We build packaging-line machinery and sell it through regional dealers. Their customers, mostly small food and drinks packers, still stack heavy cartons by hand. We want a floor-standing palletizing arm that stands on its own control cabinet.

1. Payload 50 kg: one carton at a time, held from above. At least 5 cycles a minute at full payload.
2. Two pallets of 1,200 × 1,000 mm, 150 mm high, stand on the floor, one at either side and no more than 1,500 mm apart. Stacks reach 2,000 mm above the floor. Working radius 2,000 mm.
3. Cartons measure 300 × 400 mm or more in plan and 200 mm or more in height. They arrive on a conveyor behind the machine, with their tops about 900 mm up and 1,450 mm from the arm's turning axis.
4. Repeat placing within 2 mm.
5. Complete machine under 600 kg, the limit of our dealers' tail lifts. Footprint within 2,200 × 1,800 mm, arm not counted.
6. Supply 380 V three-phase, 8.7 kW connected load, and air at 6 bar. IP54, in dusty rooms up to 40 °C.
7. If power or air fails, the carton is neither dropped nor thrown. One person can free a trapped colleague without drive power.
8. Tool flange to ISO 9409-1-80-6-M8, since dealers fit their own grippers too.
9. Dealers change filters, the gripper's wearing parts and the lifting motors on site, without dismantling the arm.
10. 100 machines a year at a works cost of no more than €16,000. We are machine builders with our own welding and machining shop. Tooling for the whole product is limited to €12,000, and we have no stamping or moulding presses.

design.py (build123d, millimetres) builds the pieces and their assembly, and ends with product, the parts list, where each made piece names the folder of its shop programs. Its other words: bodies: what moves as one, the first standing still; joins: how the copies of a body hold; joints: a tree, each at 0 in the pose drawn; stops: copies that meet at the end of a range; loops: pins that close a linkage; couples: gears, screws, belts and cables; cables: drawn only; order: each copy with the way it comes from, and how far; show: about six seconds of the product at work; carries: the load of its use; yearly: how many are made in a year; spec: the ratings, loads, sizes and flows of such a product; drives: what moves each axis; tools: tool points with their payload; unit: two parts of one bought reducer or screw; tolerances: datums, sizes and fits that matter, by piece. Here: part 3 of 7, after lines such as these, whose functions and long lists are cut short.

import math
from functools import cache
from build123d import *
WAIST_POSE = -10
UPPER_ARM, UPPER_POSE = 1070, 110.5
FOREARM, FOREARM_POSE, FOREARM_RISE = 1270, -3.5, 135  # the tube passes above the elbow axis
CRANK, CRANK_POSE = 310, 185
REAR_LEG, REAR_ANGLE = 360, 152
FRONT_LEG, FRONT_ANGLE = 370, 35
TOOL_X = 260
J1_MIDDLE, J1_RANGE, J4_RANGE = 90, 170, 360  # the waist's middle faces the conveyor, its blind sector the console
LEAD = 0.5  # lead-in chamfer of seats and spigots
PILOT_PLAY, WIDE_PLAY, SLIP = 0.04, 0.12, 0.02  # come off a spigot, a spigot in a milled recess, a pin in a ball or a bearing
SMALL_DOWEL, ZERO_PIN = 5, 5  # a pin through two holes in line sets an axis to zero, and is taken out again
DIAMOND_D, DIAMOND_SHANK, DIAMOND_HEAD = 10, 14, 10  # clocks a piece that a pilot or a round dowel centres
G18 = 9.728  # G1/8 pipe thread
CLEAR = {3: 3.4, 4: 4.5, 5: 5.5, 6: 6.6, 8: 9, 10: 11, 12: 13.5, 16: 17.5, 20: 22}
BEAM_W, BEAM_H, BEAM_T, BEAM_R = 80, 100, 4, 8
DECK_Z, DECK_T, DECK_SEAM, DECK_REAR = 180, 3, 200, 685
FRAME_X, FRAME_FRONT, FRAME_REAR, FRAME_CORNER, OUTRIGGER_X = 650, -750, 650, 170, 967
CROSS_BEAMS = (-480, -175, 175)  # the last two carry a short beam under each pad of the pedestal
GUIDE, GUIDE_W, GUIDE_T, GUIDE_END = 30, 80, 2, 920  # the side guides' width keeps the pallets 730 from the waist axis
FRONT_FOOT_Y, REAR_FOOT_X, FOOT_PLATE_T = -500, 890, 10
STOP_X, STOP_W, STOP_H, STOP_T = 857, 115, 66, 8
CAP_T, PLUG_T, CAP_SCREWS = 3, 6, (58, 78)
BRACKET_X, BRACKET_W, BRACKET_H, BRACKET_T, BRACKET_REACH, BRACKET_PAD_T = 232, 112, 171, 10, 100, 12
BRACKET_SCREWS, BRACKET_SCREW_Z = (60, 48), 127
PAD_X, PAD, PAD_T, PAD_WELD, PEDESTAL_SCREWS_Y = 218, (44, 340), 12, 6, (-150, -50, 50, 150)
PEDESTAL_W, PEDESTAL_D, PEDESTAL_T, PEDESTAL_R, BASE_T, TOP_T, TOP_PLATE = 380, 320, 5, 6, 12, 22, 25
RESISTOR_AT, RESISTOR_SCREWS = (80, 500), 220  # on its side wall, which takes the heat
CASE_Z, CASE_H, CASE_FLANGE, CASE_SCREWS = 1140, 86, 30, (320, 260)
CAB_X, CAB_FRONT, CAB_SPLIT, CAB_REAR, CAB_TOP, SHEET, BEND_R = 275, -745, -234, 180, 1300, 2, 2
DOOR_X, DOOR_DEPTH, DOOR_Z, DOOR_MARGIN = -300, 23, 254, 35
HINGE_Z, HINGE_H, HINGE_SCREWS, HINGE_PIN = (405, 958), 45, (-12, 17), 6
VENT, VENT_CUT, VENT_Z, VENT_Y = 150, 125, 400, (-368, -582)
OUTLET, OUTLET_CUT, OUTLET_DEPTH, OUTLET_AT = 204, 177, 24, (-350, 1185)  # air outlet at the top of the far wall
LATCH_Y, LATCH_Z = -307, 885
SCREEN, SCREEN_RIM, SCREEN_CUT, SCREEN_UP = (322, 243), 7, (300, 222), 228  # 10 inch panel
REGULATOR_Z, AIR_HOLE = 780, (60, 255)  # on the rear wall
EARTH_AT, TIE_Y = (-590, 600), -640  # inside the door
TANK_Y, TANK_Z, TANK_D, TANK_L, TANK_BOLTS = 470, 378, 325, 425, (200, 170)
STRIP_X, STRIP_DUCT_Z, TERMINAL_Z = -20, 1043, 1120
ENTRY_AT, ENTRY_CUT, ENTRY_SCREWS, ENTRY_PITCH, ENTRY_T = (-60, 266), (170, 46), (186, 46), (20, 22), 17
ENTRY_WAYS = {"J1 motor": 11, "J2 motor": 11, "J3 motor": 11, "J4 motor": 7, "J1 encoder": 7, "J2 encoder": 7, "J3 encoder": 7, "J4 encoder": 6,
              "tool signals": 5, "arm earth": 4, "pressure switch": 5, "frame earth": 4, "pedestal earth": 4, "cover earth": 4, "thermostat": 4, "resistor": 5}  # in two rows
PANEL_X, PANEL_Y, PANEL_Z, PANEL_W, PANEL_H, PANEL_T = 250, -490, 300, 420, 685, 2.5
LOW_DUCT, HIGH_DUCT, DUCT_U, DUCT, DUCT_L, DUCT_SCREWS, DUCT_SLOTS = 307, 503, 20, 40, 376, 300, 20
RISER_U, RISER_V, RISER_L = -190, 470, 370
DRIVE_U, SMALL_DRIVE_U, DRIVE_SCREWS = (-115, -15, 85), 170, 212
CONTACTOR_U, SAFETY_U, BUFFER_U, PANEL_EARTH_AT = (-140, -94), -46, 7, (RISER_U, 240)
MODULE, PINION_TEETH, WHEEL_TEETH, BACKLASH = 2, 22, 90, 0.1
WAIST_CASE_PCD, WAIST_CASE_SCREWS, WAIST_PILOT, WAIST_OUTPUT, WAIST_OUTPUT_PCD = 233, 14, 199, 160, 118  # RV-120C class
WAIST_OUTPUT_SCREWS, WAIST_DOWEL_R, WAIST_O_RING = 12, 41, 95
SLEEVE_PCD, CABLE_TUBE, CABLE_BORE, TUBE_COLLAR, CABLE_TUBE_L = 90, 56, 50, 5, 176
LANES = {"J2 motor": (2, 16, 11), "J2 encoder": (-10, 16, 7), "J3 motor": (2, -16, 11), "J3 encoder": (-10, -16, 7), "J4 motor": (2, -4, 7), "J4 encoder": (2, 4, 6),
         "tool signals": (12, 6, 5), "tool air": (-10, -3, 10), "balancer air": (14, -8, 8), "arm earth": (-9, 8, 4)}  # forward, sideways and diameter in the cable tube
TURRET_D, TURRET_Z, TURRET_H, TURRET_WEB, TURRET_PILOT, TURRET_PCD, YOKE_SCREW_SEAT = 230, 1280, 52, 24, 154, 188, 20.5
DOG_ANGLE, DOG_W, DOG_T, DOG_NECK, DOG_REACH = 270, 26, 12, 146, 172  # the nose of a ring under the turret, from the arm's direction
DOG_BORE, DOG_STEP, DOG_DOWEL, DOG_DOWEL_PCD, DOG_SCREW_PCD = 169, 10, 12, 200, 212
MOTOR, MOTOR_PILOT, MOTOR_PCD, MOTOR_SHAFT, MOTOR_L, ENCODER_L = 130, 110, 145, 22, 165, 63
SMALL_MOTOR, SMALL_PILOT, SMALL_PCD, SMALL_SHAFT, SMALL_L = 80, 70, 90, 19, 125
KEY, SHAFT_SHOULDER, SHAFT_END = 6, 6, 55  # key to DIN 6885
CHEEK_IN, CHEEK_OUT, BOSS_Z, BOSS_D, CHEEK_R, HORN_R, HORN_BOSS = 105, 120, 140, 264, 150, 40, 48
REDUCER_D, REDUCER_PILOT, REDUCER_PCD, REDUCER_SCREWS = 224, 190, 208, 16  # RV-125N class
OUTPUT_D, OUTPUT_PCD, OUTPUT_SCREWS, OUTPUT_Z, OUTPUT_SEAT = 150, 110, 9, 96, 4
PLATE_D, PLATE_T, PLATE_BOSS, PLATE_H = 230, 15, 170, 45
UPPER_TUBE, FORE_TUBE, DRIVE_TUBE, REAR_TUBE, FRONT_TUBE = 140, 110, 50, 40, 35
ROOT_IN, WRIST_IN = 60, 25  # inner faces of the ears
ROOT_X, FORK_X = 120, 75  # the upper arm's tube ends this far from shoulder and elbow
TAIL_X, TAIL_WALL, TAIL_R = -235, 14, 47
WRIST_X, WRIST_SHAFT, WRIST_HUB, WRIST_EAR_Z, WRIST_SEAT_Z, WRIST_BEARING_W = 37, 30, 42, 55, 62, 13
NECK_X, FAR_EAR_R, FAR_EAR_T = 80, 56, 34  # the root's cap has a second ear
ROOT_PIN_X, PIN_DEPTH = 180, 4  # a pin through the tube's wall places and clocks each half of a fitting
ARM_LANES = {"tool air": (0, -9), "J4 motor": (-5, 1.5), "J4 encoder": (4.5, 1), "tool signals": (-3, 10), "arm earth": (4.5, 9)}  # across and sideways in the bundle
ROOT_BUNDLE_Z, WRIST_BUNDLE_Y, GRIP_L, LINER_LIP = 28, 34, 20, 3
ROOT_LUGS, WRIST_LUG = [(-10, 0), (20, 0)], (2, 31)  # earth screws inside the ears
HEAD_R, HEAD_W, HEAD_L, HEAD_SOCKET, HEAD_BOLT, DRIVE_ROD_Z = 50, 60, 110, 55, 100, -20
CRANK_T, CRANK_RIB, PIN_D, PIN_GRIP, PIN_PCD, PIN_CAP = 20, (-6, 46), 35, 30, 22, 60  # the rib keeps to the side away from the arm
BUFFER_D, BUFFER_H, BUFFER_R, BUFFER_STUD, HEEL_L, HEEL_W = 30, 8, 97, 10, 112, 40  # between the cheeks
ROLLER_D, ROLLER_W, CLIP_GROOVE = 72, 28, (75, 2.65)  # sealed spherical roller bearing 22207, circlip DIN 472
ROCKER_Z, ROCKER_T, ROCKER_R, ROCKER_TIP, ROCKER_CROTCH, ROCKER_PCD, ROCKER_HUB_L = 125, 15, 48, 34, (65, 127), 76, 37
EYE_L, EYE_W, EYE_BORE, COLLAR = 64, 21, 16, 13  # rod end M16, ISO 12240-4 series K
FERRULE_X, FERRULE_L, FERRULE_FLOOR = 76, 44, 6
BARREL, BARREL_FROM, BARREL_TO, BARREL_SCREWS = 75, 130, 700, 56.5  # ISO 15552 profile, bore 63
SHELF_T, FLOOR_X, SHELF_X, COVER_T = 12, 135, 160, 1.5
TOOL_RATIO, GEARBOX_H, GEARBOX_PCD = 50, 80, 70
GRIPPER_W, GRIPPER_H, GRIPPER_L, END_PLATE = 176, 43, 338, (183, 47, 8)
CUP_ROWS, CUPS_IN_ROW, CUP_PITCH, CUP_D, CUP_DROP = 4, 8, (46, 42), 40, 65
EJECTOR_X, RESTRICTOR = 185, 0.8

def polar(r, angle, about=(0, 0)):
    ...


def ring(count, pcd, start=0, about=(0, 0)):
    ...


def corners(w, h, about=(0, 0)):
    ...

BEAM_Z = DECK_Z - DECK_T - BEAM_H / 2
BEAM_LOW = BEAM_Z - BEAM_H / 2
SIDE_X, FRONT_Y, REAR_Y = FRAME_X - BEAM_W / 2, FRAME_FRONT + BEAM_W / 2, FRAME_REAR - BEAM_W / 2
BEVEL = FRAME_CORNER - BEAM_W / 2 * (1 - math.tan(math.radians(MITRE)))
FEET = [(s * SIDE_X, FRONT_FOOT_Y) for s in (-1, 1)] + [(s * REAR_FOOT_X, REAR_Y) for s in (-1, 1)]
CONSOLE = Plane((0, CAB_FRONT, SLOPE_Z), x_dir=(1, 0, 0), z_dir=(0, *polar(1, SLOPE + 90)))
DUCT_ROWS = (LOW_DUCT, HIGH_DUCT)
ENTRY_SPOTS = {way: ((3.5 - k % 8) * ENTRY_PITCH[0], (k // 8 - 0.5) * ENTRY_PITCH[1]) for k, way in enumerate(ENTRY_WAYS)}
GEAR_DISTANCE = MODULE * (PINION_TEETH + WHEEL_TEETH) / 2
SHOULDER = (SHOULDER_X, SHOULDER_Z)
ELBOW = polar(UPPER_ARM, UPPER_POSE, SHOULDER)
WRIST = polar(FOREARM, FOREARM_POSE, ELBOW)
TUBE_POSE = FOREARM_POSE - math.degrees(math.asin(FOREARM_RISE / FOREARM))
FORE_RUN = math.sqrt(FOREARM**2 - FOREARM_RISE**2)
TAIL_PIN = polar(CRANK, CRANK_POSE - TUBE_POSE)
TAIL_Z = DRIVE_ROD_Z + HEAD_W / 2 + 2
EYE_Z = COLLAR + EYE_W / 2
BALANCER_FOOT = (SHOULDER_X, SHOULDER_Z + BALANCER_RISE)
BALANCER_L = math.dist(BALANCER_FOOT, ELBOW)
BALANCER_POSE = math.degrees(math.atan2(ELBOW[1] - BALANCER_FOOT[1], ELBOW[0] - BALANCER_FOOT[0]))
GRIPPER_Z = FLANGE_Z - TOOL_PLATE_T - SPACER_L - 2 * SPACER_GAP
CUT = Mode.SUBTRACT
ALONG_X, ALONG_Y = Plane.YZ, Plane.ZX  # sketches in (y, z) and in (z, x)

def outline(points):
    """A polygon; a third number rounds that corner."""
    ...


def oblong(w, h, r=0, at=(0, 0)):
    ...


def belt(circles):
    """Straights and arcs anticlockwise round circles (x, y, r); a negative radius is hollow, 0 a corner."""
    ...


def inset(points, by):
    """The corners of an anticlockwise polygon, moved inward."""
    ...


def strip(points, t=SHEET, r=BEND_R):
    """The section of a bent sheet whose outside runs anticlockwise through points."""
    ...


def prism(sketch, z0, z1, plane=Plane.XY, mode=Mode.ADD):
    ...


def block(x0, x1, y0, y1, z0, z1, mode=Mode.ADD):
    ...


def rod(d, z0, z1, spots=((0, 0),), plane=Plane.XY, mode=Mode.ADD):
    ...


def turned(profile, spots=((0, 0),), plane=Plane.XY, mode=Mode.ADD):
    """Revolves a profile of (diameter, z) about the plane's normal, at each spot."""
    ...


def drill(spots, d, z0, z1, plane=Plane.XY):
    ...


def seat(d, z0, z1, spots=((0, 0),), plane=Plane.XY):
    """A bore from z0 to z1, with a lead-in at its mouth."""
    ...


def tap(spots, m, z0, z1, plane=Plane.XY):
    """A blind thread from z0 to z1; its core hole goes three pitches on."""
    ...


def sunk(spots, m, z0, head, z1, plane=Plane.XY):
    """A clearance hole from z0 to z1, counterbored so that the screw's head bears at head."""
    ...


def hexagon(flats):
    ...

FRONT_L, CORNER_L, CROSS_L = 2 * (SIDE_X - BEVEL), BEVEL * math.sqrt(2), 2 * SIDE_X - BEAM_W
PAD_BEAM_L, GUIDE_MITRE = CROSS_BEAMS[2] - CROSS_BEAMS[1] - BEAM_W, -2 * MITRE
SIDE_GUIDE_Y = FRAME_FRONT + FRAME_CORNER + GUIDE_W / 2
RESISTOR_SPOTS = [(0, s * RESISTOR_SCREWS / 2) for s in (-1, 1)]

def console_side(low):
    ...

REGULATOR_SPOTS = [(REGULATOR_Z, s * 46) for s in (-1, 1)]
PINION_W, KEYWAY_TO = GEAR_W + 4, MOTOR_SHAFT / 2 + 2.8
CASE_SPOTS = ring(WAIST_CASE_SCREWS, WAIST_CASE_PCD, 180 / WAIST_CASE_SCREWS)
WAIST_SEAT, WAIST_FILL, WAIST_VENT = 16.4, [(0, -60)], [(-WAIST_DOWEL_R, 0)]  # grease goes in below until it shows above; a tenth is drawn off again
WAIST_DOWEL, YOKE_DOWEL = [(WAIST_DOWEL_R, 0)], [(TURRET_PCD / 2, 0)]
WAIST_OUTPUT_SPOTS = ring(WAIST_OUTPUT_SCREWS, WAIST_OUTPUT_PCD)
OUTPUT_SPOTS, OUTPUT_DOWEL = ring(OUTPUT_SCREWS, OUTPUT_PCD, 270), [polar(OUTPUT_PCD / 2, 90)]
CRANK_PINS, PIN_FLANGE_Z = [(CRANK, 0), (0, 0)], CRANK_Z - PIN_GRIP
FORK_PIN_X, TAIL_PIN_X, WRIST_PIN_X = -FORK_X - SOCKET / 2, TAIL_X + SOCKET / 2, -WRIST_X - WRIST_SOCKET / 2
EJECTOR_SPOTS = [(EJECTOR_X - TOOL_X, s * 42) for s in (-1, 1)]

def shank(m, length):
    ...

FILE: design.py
@cache
def bearing_ring(bore, d, width, outer):
    middle, land, a, b = (bore + d) / 2, (d - bore) * 0.2, width / 3, 2 * width / 3
    with BuildPart() as part:
        if outer:
            turned([(middle + 0.1, 0.5), (middle + land, 0.5), (middle + land, 0), (d, 0, LEAD), (d, width, LEAD), (middle + land, width), (middle + land, width - 0.5), (middle + 0.1, width - 0.5),
                    (middle + 0.1, b + 0.03), (middle + land + 0.06, b + 0.03), (middle + land + 0.06, a - 0.03), (middle + 0.1, a - 0.03)])
        else:
            turned([(bore, 0, LEAD), (middle - land, 0), (middle - land, 0.5), (middle, 0.5), (middle, a), (middle + land, a), (middle + land, b), (middle, b),
                    (middle, width - 0.5), (middle - land, width - 0.5), (middle - land, width), (bore, width, LEAD)])
    return part.part


@cache
def make_circlip():
    with BuildPart() as clip:
        rod(CLIP_GROOVE[0], 0, 2.5)
        drill([(-1, 0)], 65, 0, 2.5)
        block(-40, 0, -4, 4, 0, 2.5, CUT)
        drill([(-35.2, s * 6.5) for s in (-1, 1)], 2, 0, 2.5)
    return clip.part


@cache
def shaft_nut(m, d, height):
    """Series KMK, slotted for a hook spanner"""
    with BuildPart() as part:
        turned([(m, 0), (d - 8, 0), (d, 2), (d, height, LEAD), (m, height)])
        with PolarLocations(d / 2, 4):
            Box(5, 6, 30, mode=CUT)
    return part.part


@cache
def make_arm_buffer():
    with BuildPart() as buffer:
        turned(shank(6, BUFFER_STUD) + [(BUFFER_D, 0), (BUFFER_D, BUFFER_H, 1), (0, BUFFER_H)])
    return buffer.part


@cache
def make_rod_end():
    with BuildPart() as end:
        Sphere(22)
        block(-30, 30, -30, 30, -7.5, 7.5, Mode.INTERSECT)
        turned([(0, 17), (15, 17), (22, 28), (22, EYE_L - 10), (27, EYE_L - 8), (27, EYE_L, 1), (16, EYE_L), (16, EYE_L - 28), (0, EYE_L - 28)], plane=ALONG_X)
        Sphere(14.35, mode=CUT)
    return end.part


@cache
def make_rod_end_ball():
    with BuildPart() as ball:
        Sphere(14.3)
        block(-30, 30, -30, 30, -EYE_W / 2, EYE_W / 2, Mode.INTERSECT)
        for s in (-1, 1):
            seat(EYE_BORE, s * EYE_W / 2, 0)
    return ball.part


# ======== Carbon tubes, bought cut to length and drilled

def carbon_tube(d, wall, x0, x1):
    turned([(d - 2 * wall, x0), (d, x0, LEAD), (d, x1, LEAD), (d - 2 * wall, x1)], plane=ALONG_X)


CABLE_SLOT_X, CABLE_SLOT = 97, (38, 60)
UPPER_END, FORE_END = UPPER_ARM - FORK_X - LINER_LIP, FORE_RUN - WRIST_X
UPPER_PINS, FORE_PINS = [(ROOT_PIN_X, 0), (UPPER_ARM + FORK_PIN_X, 0)], [(TAIL_PIN_X, 0), (0, 0), (FORE_RUN + WRIST_PIN_X, 0)]


@cache
def make_upper_tube():
    with BuildPart() as tube:
        carbon_tube(UPPER_TUBE, 5, ROOT_X, UPPER_END)
        drill(UPPER_PINS, SMALL_DOWEL, -UPPER_TUBE, UPPER_TUBE)
    return tube.part


@cache
def make_forearm_tube():
    with BuildPart() as tube:
        carbon_tube(FORE_TUBE, 4, TAIL_X, FORE_END)
        drill(FORE_PINS, SMALL_DOWEL, -FORE_TUBE, FORE_TUBE)
        prism(oblong(*CABLE_SLOT, 12, (0, CABLE_SLOT_X)), -FORE_TUBE, 0, ALONG_Y, CUT)  # cable way
    return tube.part


@cache
def make_drive_tube():
    with BuildPart() as tube:
        carbon_tube(DRIVE_TUBE, 3, HEAD_L - HEAD_SOCKET, UPPER_ARM - HEAD_L + HEAD_SOCKET)
        drill([(0, HEAD_BOLT), (0, UPPER_ARM - HEAD_BOLT)], 8.2, -DRIVE_TUBE, DRIVE_TUBE, ALONG_Y)
    return tube.part


@cache
def levelling_tube(d, centres):
    with BuildPart() as tube:
        carbon_tube(d, 2.5, FERRULE_X + FERRULE_FLOOR, centres - FERRULE_X - FERRULE_FLOOR)
    return tube.part


# ======== Grips and liner that keep the arm's cables off the carbon

ROOT_WAYS = {lane: (u, ROOT_BUNDLE_Z + z) for lane, (u, z) in ARM_LANES.items()}
WRIST_WAYS = {lane: (WRIST_BUNDLE_Y + u, z) for lane, (u, z) in ARM_LANES.items()} | {"arm earth": (WRIST_LUG[1], WRIST_IN - 3.7)}
# With the arms folded, the slot's ways point down the middle of the gap between tongue and fork.
SLOT_WAYS = {lane: [(CABLE_SLOT_X + x - 1.2 * u, y, z) for x, y in ((-20, -75), (20, 0))] for lane, (u, z) in ARM_LANES.items()}


def tube_grip(bore, x, ways):
    turned([(0, x), (bore + 0.6, x, 2), (bore + 0.6, x + GRIP_L, 2), (0, x + GRIP_L)], plane=ALONG_X)
    for lane, spot in ways.items():
        drill([spot], LANES[lane][2], x, x + GRIP_L, ALONG_X)


@cache
def make_root_grip():
    with BuildPart() as grip:
        tube_grip(UPPER_TUBE - 10, ROOT_X, ROOT_WAYS)
    return grip.part


@cache
def make_wrist_grip():
    with BuildPart() as grip:
        tube_grip(FORE_TUBE - 8, FORE_END - GRIP_L, WRIST_WAYS)
    return grip.part


@cache
def make_slot_grip():
    (w, length), r = CABLE_SLOT, FORE_TUBE / 2
    with BuildPart() as grip:
        prism(oblong(w + 10, length + 10, 16, (0, CABLE_SLOT_X)), -r - 3, 7 - r, ALONG_Y)
        drill([(0, 0)], FORE_TUBE, CABLE_SLOT_X - length, CABLE_SLOT_X + length, ALONG_X)
        prism(oblong(w + 0.6, length + 0.6, 12, (0, CABLE_SLOT_X)), -r - 3, 13 - r, ALONG_Y)
        for lane, (outer, inner) in SLOT_WAYS.items():
            drill([(0, 0)], LANES[lane][2], 0, 60, Plane(outer, z_dir=Vector(*inner) - Vector(*outer)))
    return grip.part


@cache
def make_tube_liner():
    """The cables slide over its rounded mouth as the elbow works."""
    r, bore = UPPER_TUBE / 2, UPPER_TUBE / 2 - 5 + 0.3
    with BuildPart() as liner:
        with BuildSketch(Plane.XY):
            add(outline([(UPPER_END - GRIP_L, r - 10, 2), (UPPER_END + LINER_LIP, r - 10, 7), (UPPER_END + LINER_LIP, r), (UPPER_END, r), (UPPER_END, bore), (UPPER_END - GRIP_L, bore, 1)]))
        revolve(axis=Axis.X)
    return liner.part


# ======== Motors and reducers

POWER_PLUG, ENCODER_PLUG = (0, -118, -130), (18, -66, -192)
MOTOR_SEAMS, END_SHIELD_SCREWS = (-26, 8 - MOTOR_L), corners(118, 60) + corners(60, 118)[1::2]  # between flange, stator and end shield


@cache
def make_servo():
    """Frame 130 with brake, absolute encoder and the seat for a shaft seal; its flange lies on z = 0."""
    spots = ring(4, MOTOR_PCD, 45)
    with BuildPart() as motor:
        prism(oblong(MOTOR, MOTOR, 12), -MOTOR_L, 0)
        for z in MOTOR_SEAMS:
            prism(oblong(MOTOR + 2, MOTOR + 2) - oblong(MOTOR - 2, MOTOR - 2, 11), z - 0.5, z + 0.5, mode=CUT)
        for x, y in spots:
            prism(oblong(34, 34, 9, (x * 1.16, y * 1.16)), -MOTOR_L, -14, mode=CUT)  # flutes for the screws and their driver
        for s in (-1, 1):
            block(s * (MOTOR / 2 - 2), s * MOTOR, -28, 28, 30 - MOTOR_L, -40, CUT)
            block(-28, 28, s * (MOTOR / 2 - 2), s * MOTOR, 62 - MOTOR_L, -40, CUT)
        turned([(0, -MOTOR_L - ENCODER_L), (88, -MOTOR_L - ENCODER_L, 3), (92, -MOTOR_L - 8), (112, -MOTOR_L - 4), (112, -MOTOR_L), (0, -MOTOR_L)])
        rod(7, -MOTOR_L - 3, -MOTOR_L, END_SHIELD_SCREWS)
        for spot in END_SHIELD_SCREWS:
            prism(Pos(*spot) * hexagon(3), -MOTOR_L - 3, -MOTOR_L - 1, mode=CUT)
        turned([(0, 0), (MOTOR_PILOT - PILOT_PLAY, 0), (MOTOR_PILOT - PILOT_PLAY, 5, LEAD), (0, 5)])
        drill(spots, CLEAR[8], -14, 0)
        drill([(0, 0)], 30.1, -20, 5)
        seat(45, 5, -2)
        drill([(0, 0)], 70, -150, -20)
        x, y, z = POWER_PLUG
        block(-22, 22, -MOTOR / 2 + 3, -MOTOR / 2 - 12, z - 22, z + 22)
        turned([(0, -MOTOR / 2), (44, -MOTOR / 2), (44, y + 37), (50, y + 37, 1), (50, y + 32, 1), (44, y + 32), (44, y + 26), (50, y + 26, 1), (50, y + 20, 1),
                (28, y + 20), (28, y, 1), (0, y)], [(z, x)], ALONG_Y)
        x, y, z = ENCODER_PLUG
        rod(24, -30, y, [(z, x)], ALONG_Y)
    return motor.part


@cache
def make_servo_rotor():
    with BuildPart() as rotor:
        turned([(0, -148), (69, -148), (69, -22), (30, -22), (30, SHAFT_SHOULDER), (MOTOR_SHAFT, SHAFT_SHOULDER), (MOTOR_SHAFT, SHAFT_END, LEAD), (0, SHAFT_END)])
        block(0, MOTOR_SHAFT / 2 + 2.5, -KEY / 2, KEY / 2, 12, 52)
        tap([(0, 0)], 6, SHAFT_END, SHAFT_END - 18)
    return rotor.part


@cache
def make_wrist_servo():
    spots = ring(4, SMALL_PCD, 45)
    with BuildPart() as motor:
        prism(oblong(SMALL_MOTOR, SMALL_MOTOR, 6), 20 - SMALL_L, 0)
        for x, y in spots:
            prism(oblong(24, 24, 6, (x * 1.19, y * 1.19)), -SMALL_L, -8, mode=CUT)
        turned([(0, -SMALL_L), (60, -SMALL_L, 2), (60, 0), (SMALL_PILOT - PILOT_PLAY, 0), (SMALL_PILOT - PILOT_PLAY, 3, LEAD), (0, 3)])
        drill(spots, CLEAR[5], -8, 0)
        drill([(0, 0)], SMALL_SHAFT + 0.2, -10, 3)
        drill([(0, 0)], 42, -90, -10)
        block(-SMALL_MOTOR / 2 - 16, -25, -16, 16, -40, -20)  # power and encoder plugs
    return motor.part


@cache
def make_wrist_rotor():
    with BuildPart() as rotor:
        turned([(0, -89), (41, -89), (41, -11), (SMALL_SHAFT, -11), (SMALL_SHAFT, 35, LEAD), (0, 35)])
    return rotor.part


MAIN_BEARING = 170


@cache
def make_reducer_case():
    pilot = REDUCER_PILOT - PILOT_PLAY
    with BuildPart() as case:
        turned([(OUTPUT_D + 1, CHEEK_IN - 1), (pilot, CHEEK_IN - 1, LEAD), (pilot, CHEEK_OUT), (REDUCER_D, CHEEK_OUT, LEAD), (REDUCER_D, BOSS_Z, LEAD), (pilot, BOSS_Z), (pilot, BOSS_Z + 1.5),
                (185, BOSS_Z + 1.5), (185, BOSS_Z + 5.5), (pilot, BOSS_Z + 5.5), (pilot, BOSS_Z + 7.5, LEAD), (OUTPUT_D + 1, BOSS_Z + 7.5)])
        drill(ring(REDUCER_SCREWS, REDUCER_PCD), CLEAR[8], CHEEK_OUT, BOSS_Z)
        drill([(0, 0)], MAIN_BEARING + 0.06, CHEEK_OUT - 0.03, BOSS_Z + 0.03)
    return case.part


CARRIER_END, CARRIER_HEAD, GEAR_SCREW_HEAD = 158, 136, 61
CARRIER_SEAL, GEAR_SEAL = 1.5, 1  # a sealing washer under each head keeps the grease out of the screw's hole


@cache
def make_reducer_output():
    with BuildPart() as output:
        turned([(22, OUTPUT_Z + 8), (0, OUTPUT_Z + 8), (0, OUTPUT_Z), (OUTPUT_D - PILOT_PLAY, OUTPUT_Z, LEAD), (OUTPUT_D - PILOT_PLAY, CARRIER_END, LEAD), (38, CARRIER_END), (38, 114), (22, 114)])
        turned([(OUTPUT_D - 2, CHEEK_OUT), (MAIN_BEARING, CHEEK_OUT), (MAIN_BEARING, BOSS_Z), (OUTPUT_D - 2, BOSS_Z)])
        sunk(OUTPUT_SPOTS, 12, CARRIER_END, CARRIER_HEAD - CARRIER_SEAL, OUTPUT_Z)
        drill(OUTPUT_DOWEL, DIAMOND_D, OUTPUT_Z, OUTPUT_Z + DIAMOND_HEAD)
    return output.part


@cache
def make_input_gear():
    """On the motor's shaft, in the motor's coordinates."""
    with BuildPart() as gear:
        turned([(MOTOR_SHAFT, SHAFT_SHOULDER, LEAD), (36, SHAFT_SHOULDER, 1), (36, 69, 1), (11, 69), (11, GEAR_SCREW_HEAD - GEAR_SEAL), (CLEAR[6], GEAR_SCREW_HEAD - GEAR_SEAL),
                (CLEAR[6], SHAFT_END + 0.5), (MOTOR_SHAFT, SHAFT_END + 0.5)])
        block(0, KEYWAY_TO, -KEY / 2, KEY / 2, SHAFT_SHOULDER, SHAFT_END, CUT)
    return gear.part


WAIST_FLANGE_Z = CASE_Z + CASE_H


@cache
def make_waist_reducer_case():
    pilot = WAIST_PILOT - PILOT_PLAY
    with BuildPart() as case:
        turned([(WAIST_OUTPUT + 1, -14), (pilot, -14, LEAD), (pilot, 0), (250, 0, LEAD), (250, 30, LEAD), (pilot, 30), (pilot, 48, LEAD), (WAIST_OUTPUT + 1, 48)])
        drill(CASE_SPOTS, CLEAR[10], 0, 30)
        drill([(0, 0)], MAIN_BEARING + 0.06, -0.03, 30.03)
    return case.part


@cache
def make_waist_reducer_output():
    with BuildPart() as output:
        turned([(71, -76), (WAIST_OUTPUT - PILOT_PLAY, -76, LEAD), (WAIST_OUTPUT - PILOT_PLAY, 0, LEAD), (CABLE_TUBE + 2, 0), (CABLE_TUBE + 2, -10), (71, -10)])
        low = WAIST_FLANGE_Z - TURRET_Z - OUTPUT_SEAT
        turned([(WAIST_OUTPUT - 2, low), (MAIN_BEARING, low), (MAIN_BEARING, low + 30), (WAIST_OUTPUT - 2, low + 30)])
        tap(WAIST_OUTPUT_SPOTS, 12, 0, -24)
        turned([(WAIST_O_RING - 0.6, 0), (WAIST_O_RING + 6, 0), (WAIST_O_RING + 6, -1.9), (WAIST_O_RING - 0.6, -1.9)], mode=CUT)
        drill(WAIST_DOWEL, DIAMOND_D, 0, -DIAMOND_HEAD)
        drill(WAIST_VENT, 6, 0, -76)
    return output.part


@cache
def make_waist_reducer_sleeve():
    with BuildPart() as sleeve:
        turned([(58, -4), (66 - PILOT_PLAY, -4, LEAD), (66 - PILOT_PLAY, 0), (104, 0), (104, 12, LEAD), (70, 12), (70, 78), (58, 78)])
        drill(ring(6, SLEEVE_PCD), 6, 0, 12)
    return sleeve.part


HUB_SCREW = (GEARBOX_H - 14, 14)  # across the slit of the gearbox's clamping hub


@cache
def make_gearbox_case():
    with BuildPart() as case:
        turned([(0, -3), (60 - PILOT_PLAY, -3, LEAD), (60 - PILOT_PLAY, 0), (80, 0), (80, GEARBOX_H - 20), (0, GEARBOX_H - 20)])
        prism(oblong(SMALL_MOTOR + 1, SMALL_MOTOR + 1, 6), GEARBOX_H - 20, GEARBOX_H)
        seat(SMALL_PILOT, GEARBOX_H, GEARBOX_H - 4)
        drill([(0, 0)], 40, GEARBOX_H, 10)
        drill([(0, 0)], 20.2, 10, -3)
        tap(ring(4, GEARBOX_PCD, 45), 6, 0, 12)
        tap(ring(4, SMALL_PCD, 45), 5, GEARBOX_H, GEARBOX_H - 12)
        drill([HUB_SCREW], 8, 0, SMALL_MOTOR, ALONG_Y)
    return case.part


@cache
def make_gearbox_output():
    with BuildPart() as shaft:
        turned([(0, -43), (20, -43, LEAD), (20, 11), (39, 11), (39, 35), (13, 35), (13, 19), (0, 19)])
        block(0, 12.5, -KEY / 2, KEY / 2, -40, -16)
    return shaft.part


@cache
def make_gearbox_input():
    with BuildPart() as hub:
        turned([(0, 20), (12, 20), (12, 36), (39, 36), (39, GEARBOX_H - 6), (SMALL_SHAFT, GEARBOX_H - 6, LEAD), (SMALL_SHAFT, GEARBOX_H - 36), (0, GEARBOX_H - 36)])
        block(0, 20, -1, 1, GEARBOX_H - 36, GEARBOX_H, CUT)
        sunk([HUB_SCREW], 4, 20, 4, 0, ALONG_Y)
        drill([HUB_SCREW], 4, -20, 0, ALONG_Y)
    return hub.part


# ======== Air

BARREL_CAP, BARREL_SPOTS = 35, corners(BARREL_SCREWS, BARREL_SCREWS)


def barrel_section(r):
    return oblong(BARREL, BARREL, r)


@cache
def make_balancer_barrel():
    with BuildPart() as barrel:
        prism(barrel_section(12), BARREL_FROM + BARREL_CAP, BARREL_TO - BARREL_CAP, ALONG_X)
        drill([(0, 0)], 63, BARREL_FROM, BARREL_TO, ALONG_X)
        tap(BARREL_SPOTS, 8, BARREL_FROM + BARREL_CAP, BARREL_FROM + BARREL_CAP + 20, ALONG_X)
        tap(BARREL_SPOTS, 8, BARREL_TO - BARREL_CAP, BARREL_TO - BARREL_CAP - 20, ALONG_X)
    return barrel.part


@cache
def make_balancer_foot():
    with BuildPart() as cap:
        prism(barrel_section(8), BARREL_FROM, BARREL_FROM + BARREL_CAP, ALONG_X)
        turned([(0, EYE_L - 22), (16, EYE_L - 22, 1), (16, FERRULE_X), (32, FERRULE_X, 2), (32, BARREL_FROM), (0, BARREL_FROM)], plane=ALONG_X)
        rod(16, -BARREL / 2, -BARREL / 2 - 12, [(BARREL_FROM + 20, 20)])  # silencer: this side of the piston breathes
        sunk(BARREL_SPOTS, 8, BARREL_FROM, BARREL_FROM + 10, BARREL_FROM + BARREL_CAP, ALONG_X)
    return cap.part


@cache
def make_balancer_head():
    with BuildPart() as cap:
        prism(barrel_section(8), BARREL_TO - BARREL_CAP, BARREL_TO, ALONG_X)
        rod(45, BARREL_TO, BARREL_TO + 24, plane=ALONG_X)
        drill([(0, 0)], 20.1, BARREL_TO - BARREL_CAP, BARREL_TO + 24, ALONG_X)
        block(BARREL_TO - 28, BARREL_TO - 10, -8, 8, -BARREL / 2, -BARREL / 2 - 18)  # elbow fitting
        sunk(BARREL_SPOTS, 8, BARREL_TO, BARREL_TO - 10, BARREL_TO - BARREL_CAP, ALONG_X)
    return cap.part


@cache
def make_balancer_rod():
    end = BALANCER_L - FERRULE_X
    with BuildPart() as piston:
        turned([(0, 420), (62.9, 420), (62.9, 450), (20, 450), (20, end), (16, end), (16, end + 34, 1), (0, end + 34)], plane=ALONG_X)
    return piston.part


TANK_PORT, TANK_DISH, TANK_END, TANK_TOP, G12, G14 = 83, 70, TANK_L / 2 + 12, TANK_D / 2 + 14, 20.955, 13.157
SWITCH_PORT = 20


@cache
def make_tank():
    r, straight, height = TANK_D / 2, TANK_L / 2 - TANK_DISH, TANK_Z - DECK_Z

    def vessel(less):
        with BuildSketch(Plane.XZ) as half:
            with BuildLine():
                EllipticalCenterArc((straight, 0), TANK_DISH - less, r - less, start_angle=0, arc_size=90)
                Line((straight, r - less), (-straight, r - less))
                EllipticalCenterArc((-straight, 0), TANK_DISH - less, r - less, start_angle=90, arc_size=90)
                Line((less - TANK_L / 2, 0), (TANK_L / 2 - less, 0))
            make_face()
        return half.sketch

    with BuildPart() as tank:
        revolve(vessel(0), Axis.X)
        for s in (-1, 1):
            rod(TANK_D + 3, s * (straight - 14), s * (straight - 6), plane=ALONG_X)  # weld seams
            rod(36, s * (TANK_L / 2 - 10), s * TANK_END, plane=ALONG_X)
            prism(strip([(-139, -70), (-139, -height), (139, -height), (139, -70)], 4, 4), s * TANK_BOLTS[0] / 2 - 20, s * TANK_BOLTS[0] / 2 + 20, ALONG_X)
        rod(34, r - 10, TANK_TOP, [(TANK_PORT, 0), (SWITCH_PORT, 0)])
        rod(34, r - 10, r + 4, [(-TANK_PORT, 0)])
        prism(Pos(-TANK_PORT, 0) * hexagon(27), r + 4, TANK_TOP)  # plug
        revolve(vessel(3), Axis.X, mode=CUT)
        drill([(0, 0)], G12, TANK_L / 2 - 10, TANK_END, ALONG_X)  # outlet
        drill([(TANK_PORT, 0)], G12, r - 10, TANK_TOP)  # inlet
        drill([(SWITCH_PORT, 0)], G14, r - 10, TANK_TOP)
        drill([(0, 0)], 19, -TANK_L / 2 - 4, -TANK_END, ALONG_X)  # plugged
        drill(corners(*TANK_BOLTS), CLEAR[6], -height, 4 - height)
    return tank.part


VALVE_L, SWITCH_L = 44, 62


@cache
def make_check_valve():
    with BuildPart() as valve:
        turned([(0, -12), (G12, -12, 1), (G12, 0), (20, 0), (20, VALVE_L, 1), (0, VALVE_L)])
        prism(hexagon(24), 0, 26)
        drill([(0, 0)], 9, -12, VALVE_L)
        drill([(0, 0)], 12, VALVE_L - 16, VALVE_L)
    return valve.part


@cache
def make_pressure_switch():
    with BuildPart() as switch:
        turned([(0, -10), (G14, -10, 1), (G14, 10), (30, 10, 1), (30, 48, 2), (12, 48), (12, SWITCH_L, LEAD), (0, SWITCH_L)])
        prism(hexagon(22), 0, 10)
        drill([(0, 0)], 3, -10, 6)
    return switch.part


BRANCH_PITCH, BRANCH_L = 16, 36


@cache
def make_tank_fitting():
    with BuildPart() as fitting:
        turned([(0, -12), (G12, -12, 1), (G12, 0), (0, 0)])
        prism(hexagon(24), 0, 8)
        prism(oblong(2 * BRANCH_PITCH, BRANCH_PITCH, 7.9), 8, BRANCH_L)
        drill([(0, 0)], 12, -12, 20)
        for side, d in ((1, 10), (-1, 8)):
            drill([(side * BRANCH_PITCH / 2, 0)], d, 14, BRANCH_L)
    return fitting.part


@cache
def make_regulator():
    with BuildPart() as unit:
        prism(oblong(106, 30, 3), 0, 2)
        drill([(x, 0) for _, x in REGULATOR_SPOTS], CLEAR[5], 0, 2)
        block(-25, 25, -22, 22, 2, 56)
        turned([(0, -120), (12, -120), (12, -108), (44, -108, 10), (44, 22), (34, 22), (34, 70, 3), (0, 70)], [(30, 0)], ALONG_Y)
        rod(40, 56, 76)
        rod(22, -38, 38, [(0, 34)], ALONG_X)
    return unit.part


@cache
def make_ejector():
    """With its valves, vacuum switch and silencer."""
    with BuildPart() as unit:
        block(-14, 14, -35, 35, 0, 55)
        block(-8, 8, -48, 48, 0, 4)
        drill([(0, y) for _, y in EJECTOR_SPOTS], CLEAR[4], 0, 4)
        rod(16, -26, -14, [(14, 36)], ALONG_X)
        rod(12, -24, -14, [(-13, 36)], ALONG_X)
        rod(18, 55, 80, [(0, -18)])
    return unit.part


@cache
def make_hose_fitting():
    with BuildPart() as fitting:
        turned([(6, -7), (G18, -7, LEAD), (G18, 0), (13, 0), (13, 20, 1), (8, 20), (8, 8), (6, 8)])
        prism(hexagon(14), 0, 7)
        drill([(0, 0)], 6, -7, 8)
    return fitting.part


@cache
def make_cup_stem():
    with BuildPart() as stem:
        turned([(0, -28), (13, -28, 1), (13, -25), (11, -25), (11, 0), (G18, 0), (G18, 8, LEAD), (0, 8)])
        prism(hexagon(14), -14, 0)
        drill([(0, 0)], 2.5, -28, 6)
        drill([(0, 0)], RESTRICTOR, 6, 8)
    return stem.part


@cache
def make_cup():
    folds = [(22, -29), (CUP_D - 2, -37), (CUP_D - 14, -43), (CUP_D, -50), (CUP_D - 13, -56), (CUP_D, -CUP_DROP)]
    with BuildPart() as cup:
        turned([(10.6, -14), (21, -14, 1), *folds, *[(d - 4, z) for d, z in folds[::-1]], (13.2, -29), (13.2, -25), (10.6, -25)])
    return cup.part


# ======== Feet and cabinet fittings

FOOT_TOP = 239  # each stud is locked by a thin nut under its foot plate


@cache
def make_foot():
    with BuildPart() as foot:
        turned([(0, 0), (85, 0, 1), (85, 8, 1), (20, 8), (20, FOOT_TOP - 20, 1), (0, FOOT_TOP - 20)])
        prism(hexagon(30), 28, 35)
        prism(oblong(13, 13, 1), FOOT_TOP - 20, FOOT_TOP)
    return foot.part

@cache
def make_foot_shell():
    with BuildPart() as shell:
        turned([(20, 8), (80, 8), (62, 18), (34, 24), (20, 24)])
    return shell.part


def hinge_leaf(leaf):
    x, way = HINGE_SCREWS[leaf], 2 * leaf - 1
    block(way * 5.3, x + way * 12, 1, HINGE_PIN, -HINGE_H / 2, HINGE_H / 2)
    for z0, z1 in ((-HINGE_H / 2, -10), (10, HINGE_H / 2)) if leaf else ((-9.9, 9.9),):
        rod(10, z0, z1)
        block(0, way * 6, 1, 4.5, z0, z1)
    turned([(0, 1), (9, 1), (CLEAR[4], 3.25), (CLEAR[4], HINGE_PIN), (0, HINGE_PIN)], [(s * 12, x) for s in (-1, 1)], ALONG_Y, CUT)


@cache
def make_fixed_leaf():
    with BuildPart() as leaf:
        hinge_leaf(1)
        rod(5, -10, 10)
    return leaf.part


@cache
def make_door_leaf():
    with BuildPart() as leaf:
        hinge_leaf(0)
        drill([(0, 0)], 5.1, -10, 10)
    return leaf.part


CAM_Z = DOOR_X + CAB_X - SHEET


@cache
def make_latch_housing():
    with BuildPart() as housing:
        prism(oblong(34, 148, 4, (0, -49)), 0, 6)
        prism(oblong(30, 34, 3, (0, -104)), 6, 14)
        rod(22, -14, 0, [(0, 0), (0, -100)])
        drill([(0, 0)], 12.1, -14, 6)
    return housing.part


@cache
def make_latch_handle():
    with BuildPart() as handle:
        prism(oblong(28, 105, 6, (0, -32.5)), 6.1, 14)
        rod(12, CAM_Z, 6.1)
        prism(oblong(8, 8), CAM_Z - 3.8, CAM_Z)
        tap([(0, 0)], 6, CAM_Z - 3.8, CAM_Z + 8)
    return handle.part


@cache
def make_latch_cam():
    with BuildPart() as cam:
        prism(belt([(0, 0, 10), (-44, 0, 8)]), CAM_Z - 4, CAM_Z)
        prism(oblong(8.05, 8.05), CAM_Z - 4, CAM_Z, mode=CUT)
    return cam.part


@cache
def make_door_seal():
    with BuildPart() as seal:
        prism(outline([(*p, 16) for p in inset(console_side(DOOR_Z), 13)]), 0, -CAB_X - DOOR_X - SHEET)
        prism(outline([(*p, 5) for p in inset(console_side(DOOR_Z), 24)]), 0, -CAB_X - DOOR_X - SHEET, mode=CUT)
    return seal.part


@cache
def make_earth_stud():
    with BuildPart() as stud:
        turned([(0, 0), (16, 0), (16, 2), (6, 2), (6, 14, 0.6), (0, 14)])
    return stud.part


@cache
def make_earth_lug():
    with BuildPart() as lug:
        prism(belt([(0, 0, 6), (-12, 0, 3)]), 0, 1)
        drill([(0, 0)], 6.4, 0, 1)
        rod(6, -22, -11, [(0, 3)], ALONG_X)
    return lug.part


@cache
def make_tie_mount():
    with BuildPart() as mount:
        prism(oblong(20, 20, 2), 0, 1)
        block(-2, 2, -5, 5, 1, 10)
        drill([(0, 5.7)], 4.4, -2, 2, ALONG_X)
    return mount.part


def filter_housing(side, cut, depth, louvres):
    """Louvres that shed water, on a body that snaps into a square cut-out; the mat and the gasket are left out"""
    body = cut - 0.4
    prism(oblong(side, side, 3), 0, 14)
    for k in range(louvres):
        y = (k - (louvres - 1) / 2) * 10.6 + 3
        prism(outline([(y - 3, 14), (y + 1, 4), (y + 6, 4), (y + 2, 14)]), 5 - side / 2, side / 2 - 5, ALONG_X, CUT)
    prism(oblong(body, body, 2), -depth, 0)
    prism(oblong(body - 6, body - 6, 2), -14, 5, mode=CUT)
    for s in (-1, 1):
        prism(outline([(s * body / 2, -SHEET), (s * (cut / 2 + 0.6), -SHEET), (s * body / 2, -6)]), -20, 20, ALONG_X)


@cache
def make_filter_fan():
    with BuildPart() as fan:
        filter_housing(VENT, VENT_CUT, 52, 13)
        turned([(44, -52), (114, -52), (114, -14), (44, -14)], mode=CUT)
        for a in (0, 90):
            prism(Rot(0, 0, 45 + a) * oblong(130, 5), -52, -48)
    return fan.part


@cache
def make_outlet_filter():
    """Open behind, but for a cross that holds the mat"""
    window, rib = 82, 4
    with BuildPart() as outlet:
        filter_housing(OUTLET, OUTLET_CUT, OUTLET_DEPTH, 17)
        for at in corners(window + rib, window + rib):
            prism(oblong(window, window, 2, at), -OUTLET_DEPTH, 0, mode=CUT)
    return outlet.part


SCREEN_CLAMPS, SCREEN_DEPTH = corners(SCREEN_CUT[0] - 22, 140), 40


@cache
def make_screen():
    with BuildPart() as screen:
        prism(oblong(*SCREEN, 5), 0, 4)
        prism(oblong(SCREEN[0] - 2 * SCREEN_RIM, SCREEN[1] - 2 * SCREEN_RIM, 3), 4, 8)
        chamfer(screen.edges().group_by(Axis.Z)[-1], 1)
        prism(oblong(220, 162), 6, 8, mode=CUT)
        prism(oblong(SCREEN_CUT[0] - 1, SCREEN_CUT[1] - 1, 4), -SCREEN_DEPTH, 0)
        tap(SCREEN_CLAMPS, 4, -SCREEN_DEPTH, 10 - SCREEN_DEPTH)
    return screen.part


@cache
def make_screen_glass():
    with BuildPart() as glass:
        prism(oblong(220, 162), 6, 7.5)
    return glass.part


@cache
def make_screen_clamp():
    with BuildPart() as clamp:
        block(-7, 19, -8, 8, -3, 0)
        block(12, 19, -8, 8, 0, SCREEN_DEPTH - SHEET)
        drill([(0, 0)], CLEAR[4], -3, 0)
    return clamp.part


def control(top):
    turned([(0, -48), (20, -48), (20, -14), (22, -14), (22, 0), *top])


@cache
def make_push_button():
    with BuildPart() as button:
        control([(30, 0), (30, 22, 1), (25, 22), (25, 26, 1), (0, 26)])
    return button.part


@cache
def make_stop_button():
    with BuildPart() as button:
        control([(30, 0), (30, 18), (40, 22), (40, 30), (32, 34), (0, 35)])
    return button.part


@cache
def make_key_switch():
    with BuildPart() as switch:
        control([(30, 0), (30, 14, 1), (16, 14), (16, 20, 1), (0, 20)])
        block(-1, 1, -4, 4, 4, 20, CUT)
    return switch.part


@cache
def make_release_socket():
    with BuildPart() as socket:
        control([(30, 0), (30, 16, 2), (0, 16)])
    return socket.part


@cache
def make_isolator_knob():
    with BuildPart() as knob:
        prism(oblong(64, 64, 6), 0, 6)
        rod(54, 6, 18)
        prism(oblong(12, 54, 5), 18, 34)
        rod(22, -14, 0)
    return knob.part


@cache
def make_isolator_switch():
    with BuildPart() as switch:
        prism(oblong(48, 60, 3), -62, -SHEET)
        drill([(0, 0)], 22, -16, -SHEET)
    return switch.part


@cache
def make_gland():
    with BuildPart() as gland:
        turned([(0, -10), (25, -10, LEAD), (25, 0), (28, 0), (28, 30, 5), (0, 30)])
        prism(hexagon(30), 0, 6)
        drill([(0, 0)], 14.2, -10, 30)
    return gland.part


GROMMET_WAYS = {"tool air": ((5.5, 0), 10), "balancer air": ((-5.5, 0), 8), "pressure switch": ((0, 9), 5)}


@cache
def make_grommet():
    with BuildPart() as grommet:
        turned([(0, -6), (31, -6), (34.5, -SHEET), (32, -SHEET), (32, 0), (38, 0), (38, 3, 1), (0, 3)])
        for spot, d in GROMMET_WAYS.values():
            drill([spot], d, -6, 3)
    return grommet.part


@cache
def make_cable_entry():
    """A split frame with a rubber insert round each cable."""
    with BuildPart() as entry:
        prism(oblong(ENTRY_SCREWS[0] + 20, ENTRY_SCREWS[1] + 20, 5), 0, ENTRY_T)
        drill(corners(*ENTRY_SCREWS), CLEAR[5], 0, ENTRY_T)
        for way, d in ENTRY_WAYS.items():
            drill([ENTRY_SPOTS[way]], d, 0, ENTRY_T)
    return entry.part


@cache
def make_cable_grip():
    """Split, so that it closes round cables that have their plugs on."""
    with BuildPart() as grip:
        turned([(0, -18), (CABLE_BORE + 0.6, -18, 2), (CABLE_BORE + 0.6, 0), (CABLE_TUBE + 2, 0), (CABLE_TUBE + 2, 3, 1), (0, 3)])
        for x, sideways, d in LANES.values():
            drill([(x, -sideways)], d, -18, 3)
    return grip.part


# ======== Switchgear on the backplate

@cache
def din_rail(length):
    """EN 60715, 35 x 7.5"""
    half = [(12.5, 1), (12.5, 7.5), (17.5, 7.5), (17.5, 6.5), (13.5, 6.5), (13.5, 0)]
    with BuildPart() as rail:
        prism(outline(half + [(-y, z) for y, z in half[::-1]]), -length / 2, length / 2, ALONG_X)
        drill([(s * (length / 2 - 15), 0) for s in (-1, 1)], CLEAR[4], 0, 1)
    return rail.part


@cache
def rail_device(w, h, depth, ways):
    """A case that clips on the rail, with a row of terminal screws above and below."""
    half = [(17.6, 7.5), (17.6, 6.5), (16.9, 6.5), (17.6, 4), (20, 4), (20, 7.5), (h / 2, 7.5), (h / 2, depth - 14), (h / 2 - 14, depth - 14), (h / 2 - 14, depth)]
    with BuildPart() as device:
        prism(outline(half + [(-y, z) for y, z in half[::-1]]), -w / 2, w / 2, ALONG_X)
        drill([((k - (ways - 1) / 2) * w / ways, s * (h / 2 - 7)) for k in range(ways) for s in (-1, 1)], 4.2, depth - 14, depth - 20)
    return device.part


@cache
def servo_drive(w, depth):
    with BuildPart() as drive:
        block(-w / 2, w / 2, -100, 100, 0, depth)
        block(-w / 2, w / 2, -DRIVE_SCREWS / 2 - 7, DRIVE_SCREWS / 2 + 7, 0, 4)
        drill([(0, s * DRIVE_SCREWS / 2) for s in (-1, 1)], CLEAR[5], 0, 4)
        for k in range(4):
            block(-w / 2 + 3 + 6 * k, -w / 2 + 6 + 6 * k, -100, 100, 8, 50, CUT)  # heat sink
        block(-20, 0, -70, -20, depth, depth + 12)  # motor and brake plug
        block(6, 20, 0, 30, depth, depth + 12)  # encoder plug
    return drive.part


DUCT_H = 60


@cache
def wiring_duct(length, riser):
    with BuildPart() as duct:
        block(-length / 2, length / 2, -DUCT / 2, DUCT / 2, 0, DUCT_H)
        block(-length / 2, length / 2, 1.5 - DUCT / 2, DUCT / 2 - 1.5, 1.5, DUCT_H, CUT)
        for s in (-1, 1):
            block(-length / 2, length / 2, s * DUCT / 2, s * (DUCT / 2 - 0.8), DUCT_H - 6, DUCT_H - 3, CUT)
        if riser:
            for v in DUCT_ROWS:
                block(v - RISER_V - 18, v - RISER_V + 18, -DUCT, 0, 6, DUCT_H - 8, CUT)
        else:
            with BuildSketch(ALONG_Y.offset(-DUCT)):
                with Locations((29, 0)), GridLocations(0, DUCT_SLOTS, 1, round(length / DUCT_SLOTS)):
                    Rectangle(46, 12)
            extrude(amount=2 * DUCT, mode=CUT)
        drill([(s * DUCT_SCREWS / 2, 0) for s in (-1, 1)], CLEAR[4], 0, 1.5)
    return duct.part


@cache
def duct_lid(length):
    y = DUCT / 2
    half = [(y + 0.05, DUCT_H), (y + 0.05, DUCT_H - 3), (y - 0.6, DUCT_H - 3), (y + 0.05, DUCT_H - 5.5), (y + 1.5, DUCT_H - 5.5), (y + 1.5, DUCT_H + 1.5)]
    with BuildPart() as lid:
        prism(outline(half + [(-u, z) for u, z in half[::-1]]), 2 - length / 2, length / 2 - 2, ALONG_X)
    return lid.part


@cache
def make_resistor():
    with BuildPart() as resistor:
        block(-30, 30, -100, 100, 0, 30)
        block(-30, 30, -118, 118, 0, 2)
        drill(RESISTOR_SPOTS, CLEAR[5], 0, 2)
    return resistor.part


# ======== Where the links stand

def link(at, angle=0, z=0):
    return Rot(0, 0, WAIST_POSE) * Pos(at[0], -z, at[1]) * Rot(90, 0, 0) * Rot(0, 0, angle)


def up(z):
    return Pos(0, 0, z)


def on(frame, spots, z=0, turn=Location()):
    return [frame * Pos(x, y, z) * turn for x, y in spots]


def facing(origin, x_dir, z_dir):
    return Plane(origin, x_dir=x_dir, z_dir=z_dir).location


WORLD, FLIP, TURN, ABOUT = Location(), Rot(180, 0, 0), Rot(0, 180, 0), Rot(0, 0, 180)
WAIST, WAIST_MIDDLE = Rot(0, 0, WAIST_POSE), Rot(0, 0, J1_MIDDLE)
DOG = WAIST * Rot(0, 0, DOG_ANGLE) * up(TURRET_Z + DOG_STEP - DOG_T)
YOKE, UPPER, CRANKED = link(SHOULDER), link(SHOULDER, UPPER_POSE), link(SHOULDER, CRANK_POSE)
CHEEKS, OUTPUTS = [YOKE, YOKE * TURN], [UPPER, CRANKED * TURN]
SERVOS = [Pos(GEAR_DISTANCE, 0, CASE_Z)] + [c * up(BOSS_Z + PLATE_H) * TURN for c in CHEEKS]
ROTORS = [SERVOS[0] * Rot(0, 0, 180 / PINION_TEETH), *SERVOS[1:]]
FORK, FORE, HAND = link(ELBOW, UPPER_POSE), link(ELBOW, TUBE_POSE), link(WRIST, TUBE_POSE)
EARS, TONGUES, HANDS = [FORK, FORK * FLIP], [FORE, FORE * TURN], [HAND, HAND * FLIP]
DRIVE_ROD = link(polar(CRANK, CRANK_POSE, SHOULDER), UPPER_POSE, DRIVE_ROD_Z)
HEADS = [DRIVE_ROD, DRIVE_ROD * Pos(UPPER_ARM, 0) * TURN]
ROD_PINS = [CRANKED * Pos(CRANK, 0, PIN_FLANGE_Z), FORE * Pos(*TAIL_PIN, TAIL_Z + PIN_GRIP) * TURN, CRANKED * up(PIN_FLANGE_Z)]  # at the crank's end, in the tail, on the shoulder axis
ROLLERS = [h * up(-ROLLER_W / 2) for h in HEADS] + [UPPER * up(1 - FAR_EAR_T)]
FORE_AXIS = FORE * Pos(0, FOREARM_RISE)
ROCKER, HOUSING = link(ELBOW, 0, ROCKER_Z), link(WRIST)
HOUSINGS = [HOUSING, HOUSING * FLIP]
REAR_ROD = link(polar(REAR_LEG, REAR_ANGLE, SHOULDER), UPPER_POSE, BOSS_Z + EYE_Z)
FRONT_ROD = link(polar(FRONT_LEG, FRONT_ANGLE, ELBOW), FOREARM_POSE, ROCKER_Z - EYE_Z)
BALANCER = link(BALANCER_FOOT, BALANCER_POSE, -BOSS_Z - EYE_Z)
EYES = [REAR_ROD, REAR_ROD * Pos(UPPER_ARM, 0) * ABOUT, FRONT_ROD * FLIP, FRONT_ROD * Pos(FOREARM, 0) * ABOUT, BALANCER * FLIP, BALANCER * Pos(BALANCER_L, 0) * TURN]
Z_TO_X = Rot(0, 90, 0)
TOOL = WAIST * Pos(WRIST[0] + TOOL_X, 0, WRIST[1])
WRIST_SERVO = TOOL * up(SHELF_T / 2 + GEARBOX_H) * FLIP
GRIPPER = HOUSING * Pos(TOOL_X, GRIPPER_Z - GRIPPER_H / 2)
GRIPPER_ENDS = [GRIPPER * t * up(GRIPPER_L / 2) for t in (WORLD, TURN)]
BEAM_ENDS = [facing((s * OUTRIGGER_X, REAR_Y, BEAM_Z), (0, s, 0), (s, 0, 0)) for s in (-1, 1)]
BRACKETS = [facing((s * BRACKET_X, FRAME_FRONT - BRACKET_PAD_T, 0), (1, 0, 0), (0, -1, 0)) for s in (-1, 1)]
SIDEWAYS = Plane.YZ.location
PARTITION = facing((0, CAB_SPLIT, 0), (1, 0, 0), (0, -1, 0))
STRIP = PARTITION * up(SHEET)
ENTRY = STRIP * Pos(*ENTRY_AT)
RESISTOR = facing((-PEDESTAL_W / 2, *RESISTOR_AT), (0, -1, 0), (-1, 0, 0))
PANEL = facing((PANEL_X, PANEL_Y, PANEL_Z), (0, -1, 0), (-1, 0, 0))
LATCH = facing((DOOR_X, LATCH_Y, LATCH_Z), (0, -1, 0), (-1, 0, 0))
DESK, DOOR_INSIDE = CONSOLE.location, Pos(DOOR_X + SHEET, 0, 0) * SIDEWAYS
FAR_WALL, REAR_WALL = Pos(CAB_X, 0, 0) * SIDEWAYS, facing((0, CAB_REAR, 0), (-1, 0, 0), (0, 1, 0))
HINGES = [Pos(-CAB_X, CAB_FRONT - HINGE_PIN, z) for z in HINGE_Z]
DUCTS = on(PANEL, [(DUCT_U, v) for v in DUCT_ROWS]) + on(STRIP, [(STRIP_X, STRIP_DUCT_Z)])
RISER = PANEL * Pos(RISER_U, RISER_V) * Rot(0, 0, 90)
GEARBOX_SEAT = TOOL * up(SHELF_T / 2)
GEARBOX_BODY = GEARBOX_SEAT * Rot(0, 0, -90)  # the hole for its hub's screw faces the cover
TANK_OUTLET = Pos(TANK_END, TANK_Y, TANK_Z) * Z_TO_X
TANK_INLET, TANK_SWITCH = on(Pos(0, TANK_Y, TANK_Z), [(TANK_PORT, 0), (SWITCH_PORT, 0)], TANK_TOP)
GROMMET = REAR_WALL * Pos(-AIR_HOLE[0], AIR_HOLE[1])
# Earth studs of door, console, column cover, pedestal and frame
EARTHS = [DOOR_INSIDE * Pos(*EARTH_AT), PARTITION * Pos(-170, 420, SHEET) * Rot(0, 0, 90), facing((SHEET - CAB_X, -200, 720), (0, 0, 1), (1, 0, 0)),
          facing((-100, -PEDESTAL_D / 2, 700), (0, 0, 1), (0, -1, 0)), Pos(-100, -206, DECK_Z) * ABOUT]
# Two lugs in the arm's root, one in the wrist fitting; the steel pins carry the earth on into the carbon tubes
ARM_EARTHS = [UPPER * Pos(*ROOT_LUGS[0], ROOT_IN) * FLIP, UPPER * Pos(*ROOT_LUGS[1], ROOT_IN) * TURN, HAND * Pos(*WRIST_LUG, WRIST_IN) * FLIP]
PANEL_EARTH = PANEL * Pos(*PANEL_EARTH_AT) * Rot(0, 0, -90)
SCREWED_EARTHS = [*ARM_EARTHS, PANEL_EARTH]
LUGS = [at * up(2) for at in EARTHS] + SCREWED_EARTHS

PLACES = {
    "Rear beam": [Pos(-OUTRIGGER_X, REAR_Y, BEAM_Z)],
    "Side beam": [Pos(s * SIDE_X, FRONT_Y + BEVEL, BEAM_Z) * Rot(0, 0, 90) * turn for s, turn in ((-1, FLIP), (1, WORLD))],
    "Corner beam": [Pos(-SIDE_X, FRONT_Y + BEVEL, BEAM_Z) * Rot(0, 0, -45), Pos(SIDE_X - BEVEL, FRONT_Y, BEAM_Z) * Rot(0, 0, 45)],
    "Front beam": [Pos(-FRONT_L / 2, FRONT_Y, BEAM_Z)],
    "Cross beam": [Pos(-CROSS_L / 2, y, BEAM_Z) for y in CROSS_BEAMS],
    "Pad beam": [Pos(s * PAD_X, -PAD_BEAM_L / 2, BEAM_Z) * Rot(0, 0, 90) for s in (-1, 1)],
    "Side guide": [Pos(s * (FRAME_X + GUIDE_W / 2), SIDE_GUIDE_Y, BEAM_LOW + GUIDE / 2) * Rot(0, 0, 90) * turn for s, turn in ((-1, FLIP), (1, WORLD))],
    "Rear guide": [Pos(x, FRAME_REAR - BEAM_W - GUIDE / 2, BEAM_LOW + GUIDE / 2) for x in (-GUIDE_END, FRAME_X)],
    "Front deck": [up(DECK_Z - DECK_T)],
    "Rear deck": [up(DECK_Z - DECK_T)],
    "Foot plate": on(WORLD, FEET[:2], BEAM_LOW - FOOT_PLATE_T, Rot(0, 0, 90)) + on(WORLD, FEET[2:], BEAM_LOW - FOOT_PLATE_T),
    "Pallet stop": [Pos(s * STOP_X, FRAME_REAR - BEAM_W - (GUIDE - STOP_T) / 2, BEAM_LOW) * Rot(90, 0, 0) for s in (-1, 1)],
    "Beam plug": [end * up(-PLUG_T) for end in BEAM_ENDS],
    "Beam cap": BEAM_ENDS,
    "Beam cap screw": [at for end in BEAM_ENDS for at in on(end, corners(*CAP_SCREWS), CAP_T)],
    "Bracket pad": [b * Pos(0, BRACKET_SCREW_Z, -BRACKET_PAD_T) for b in BRACKETS],
    "Bracket back": BRACKETS,
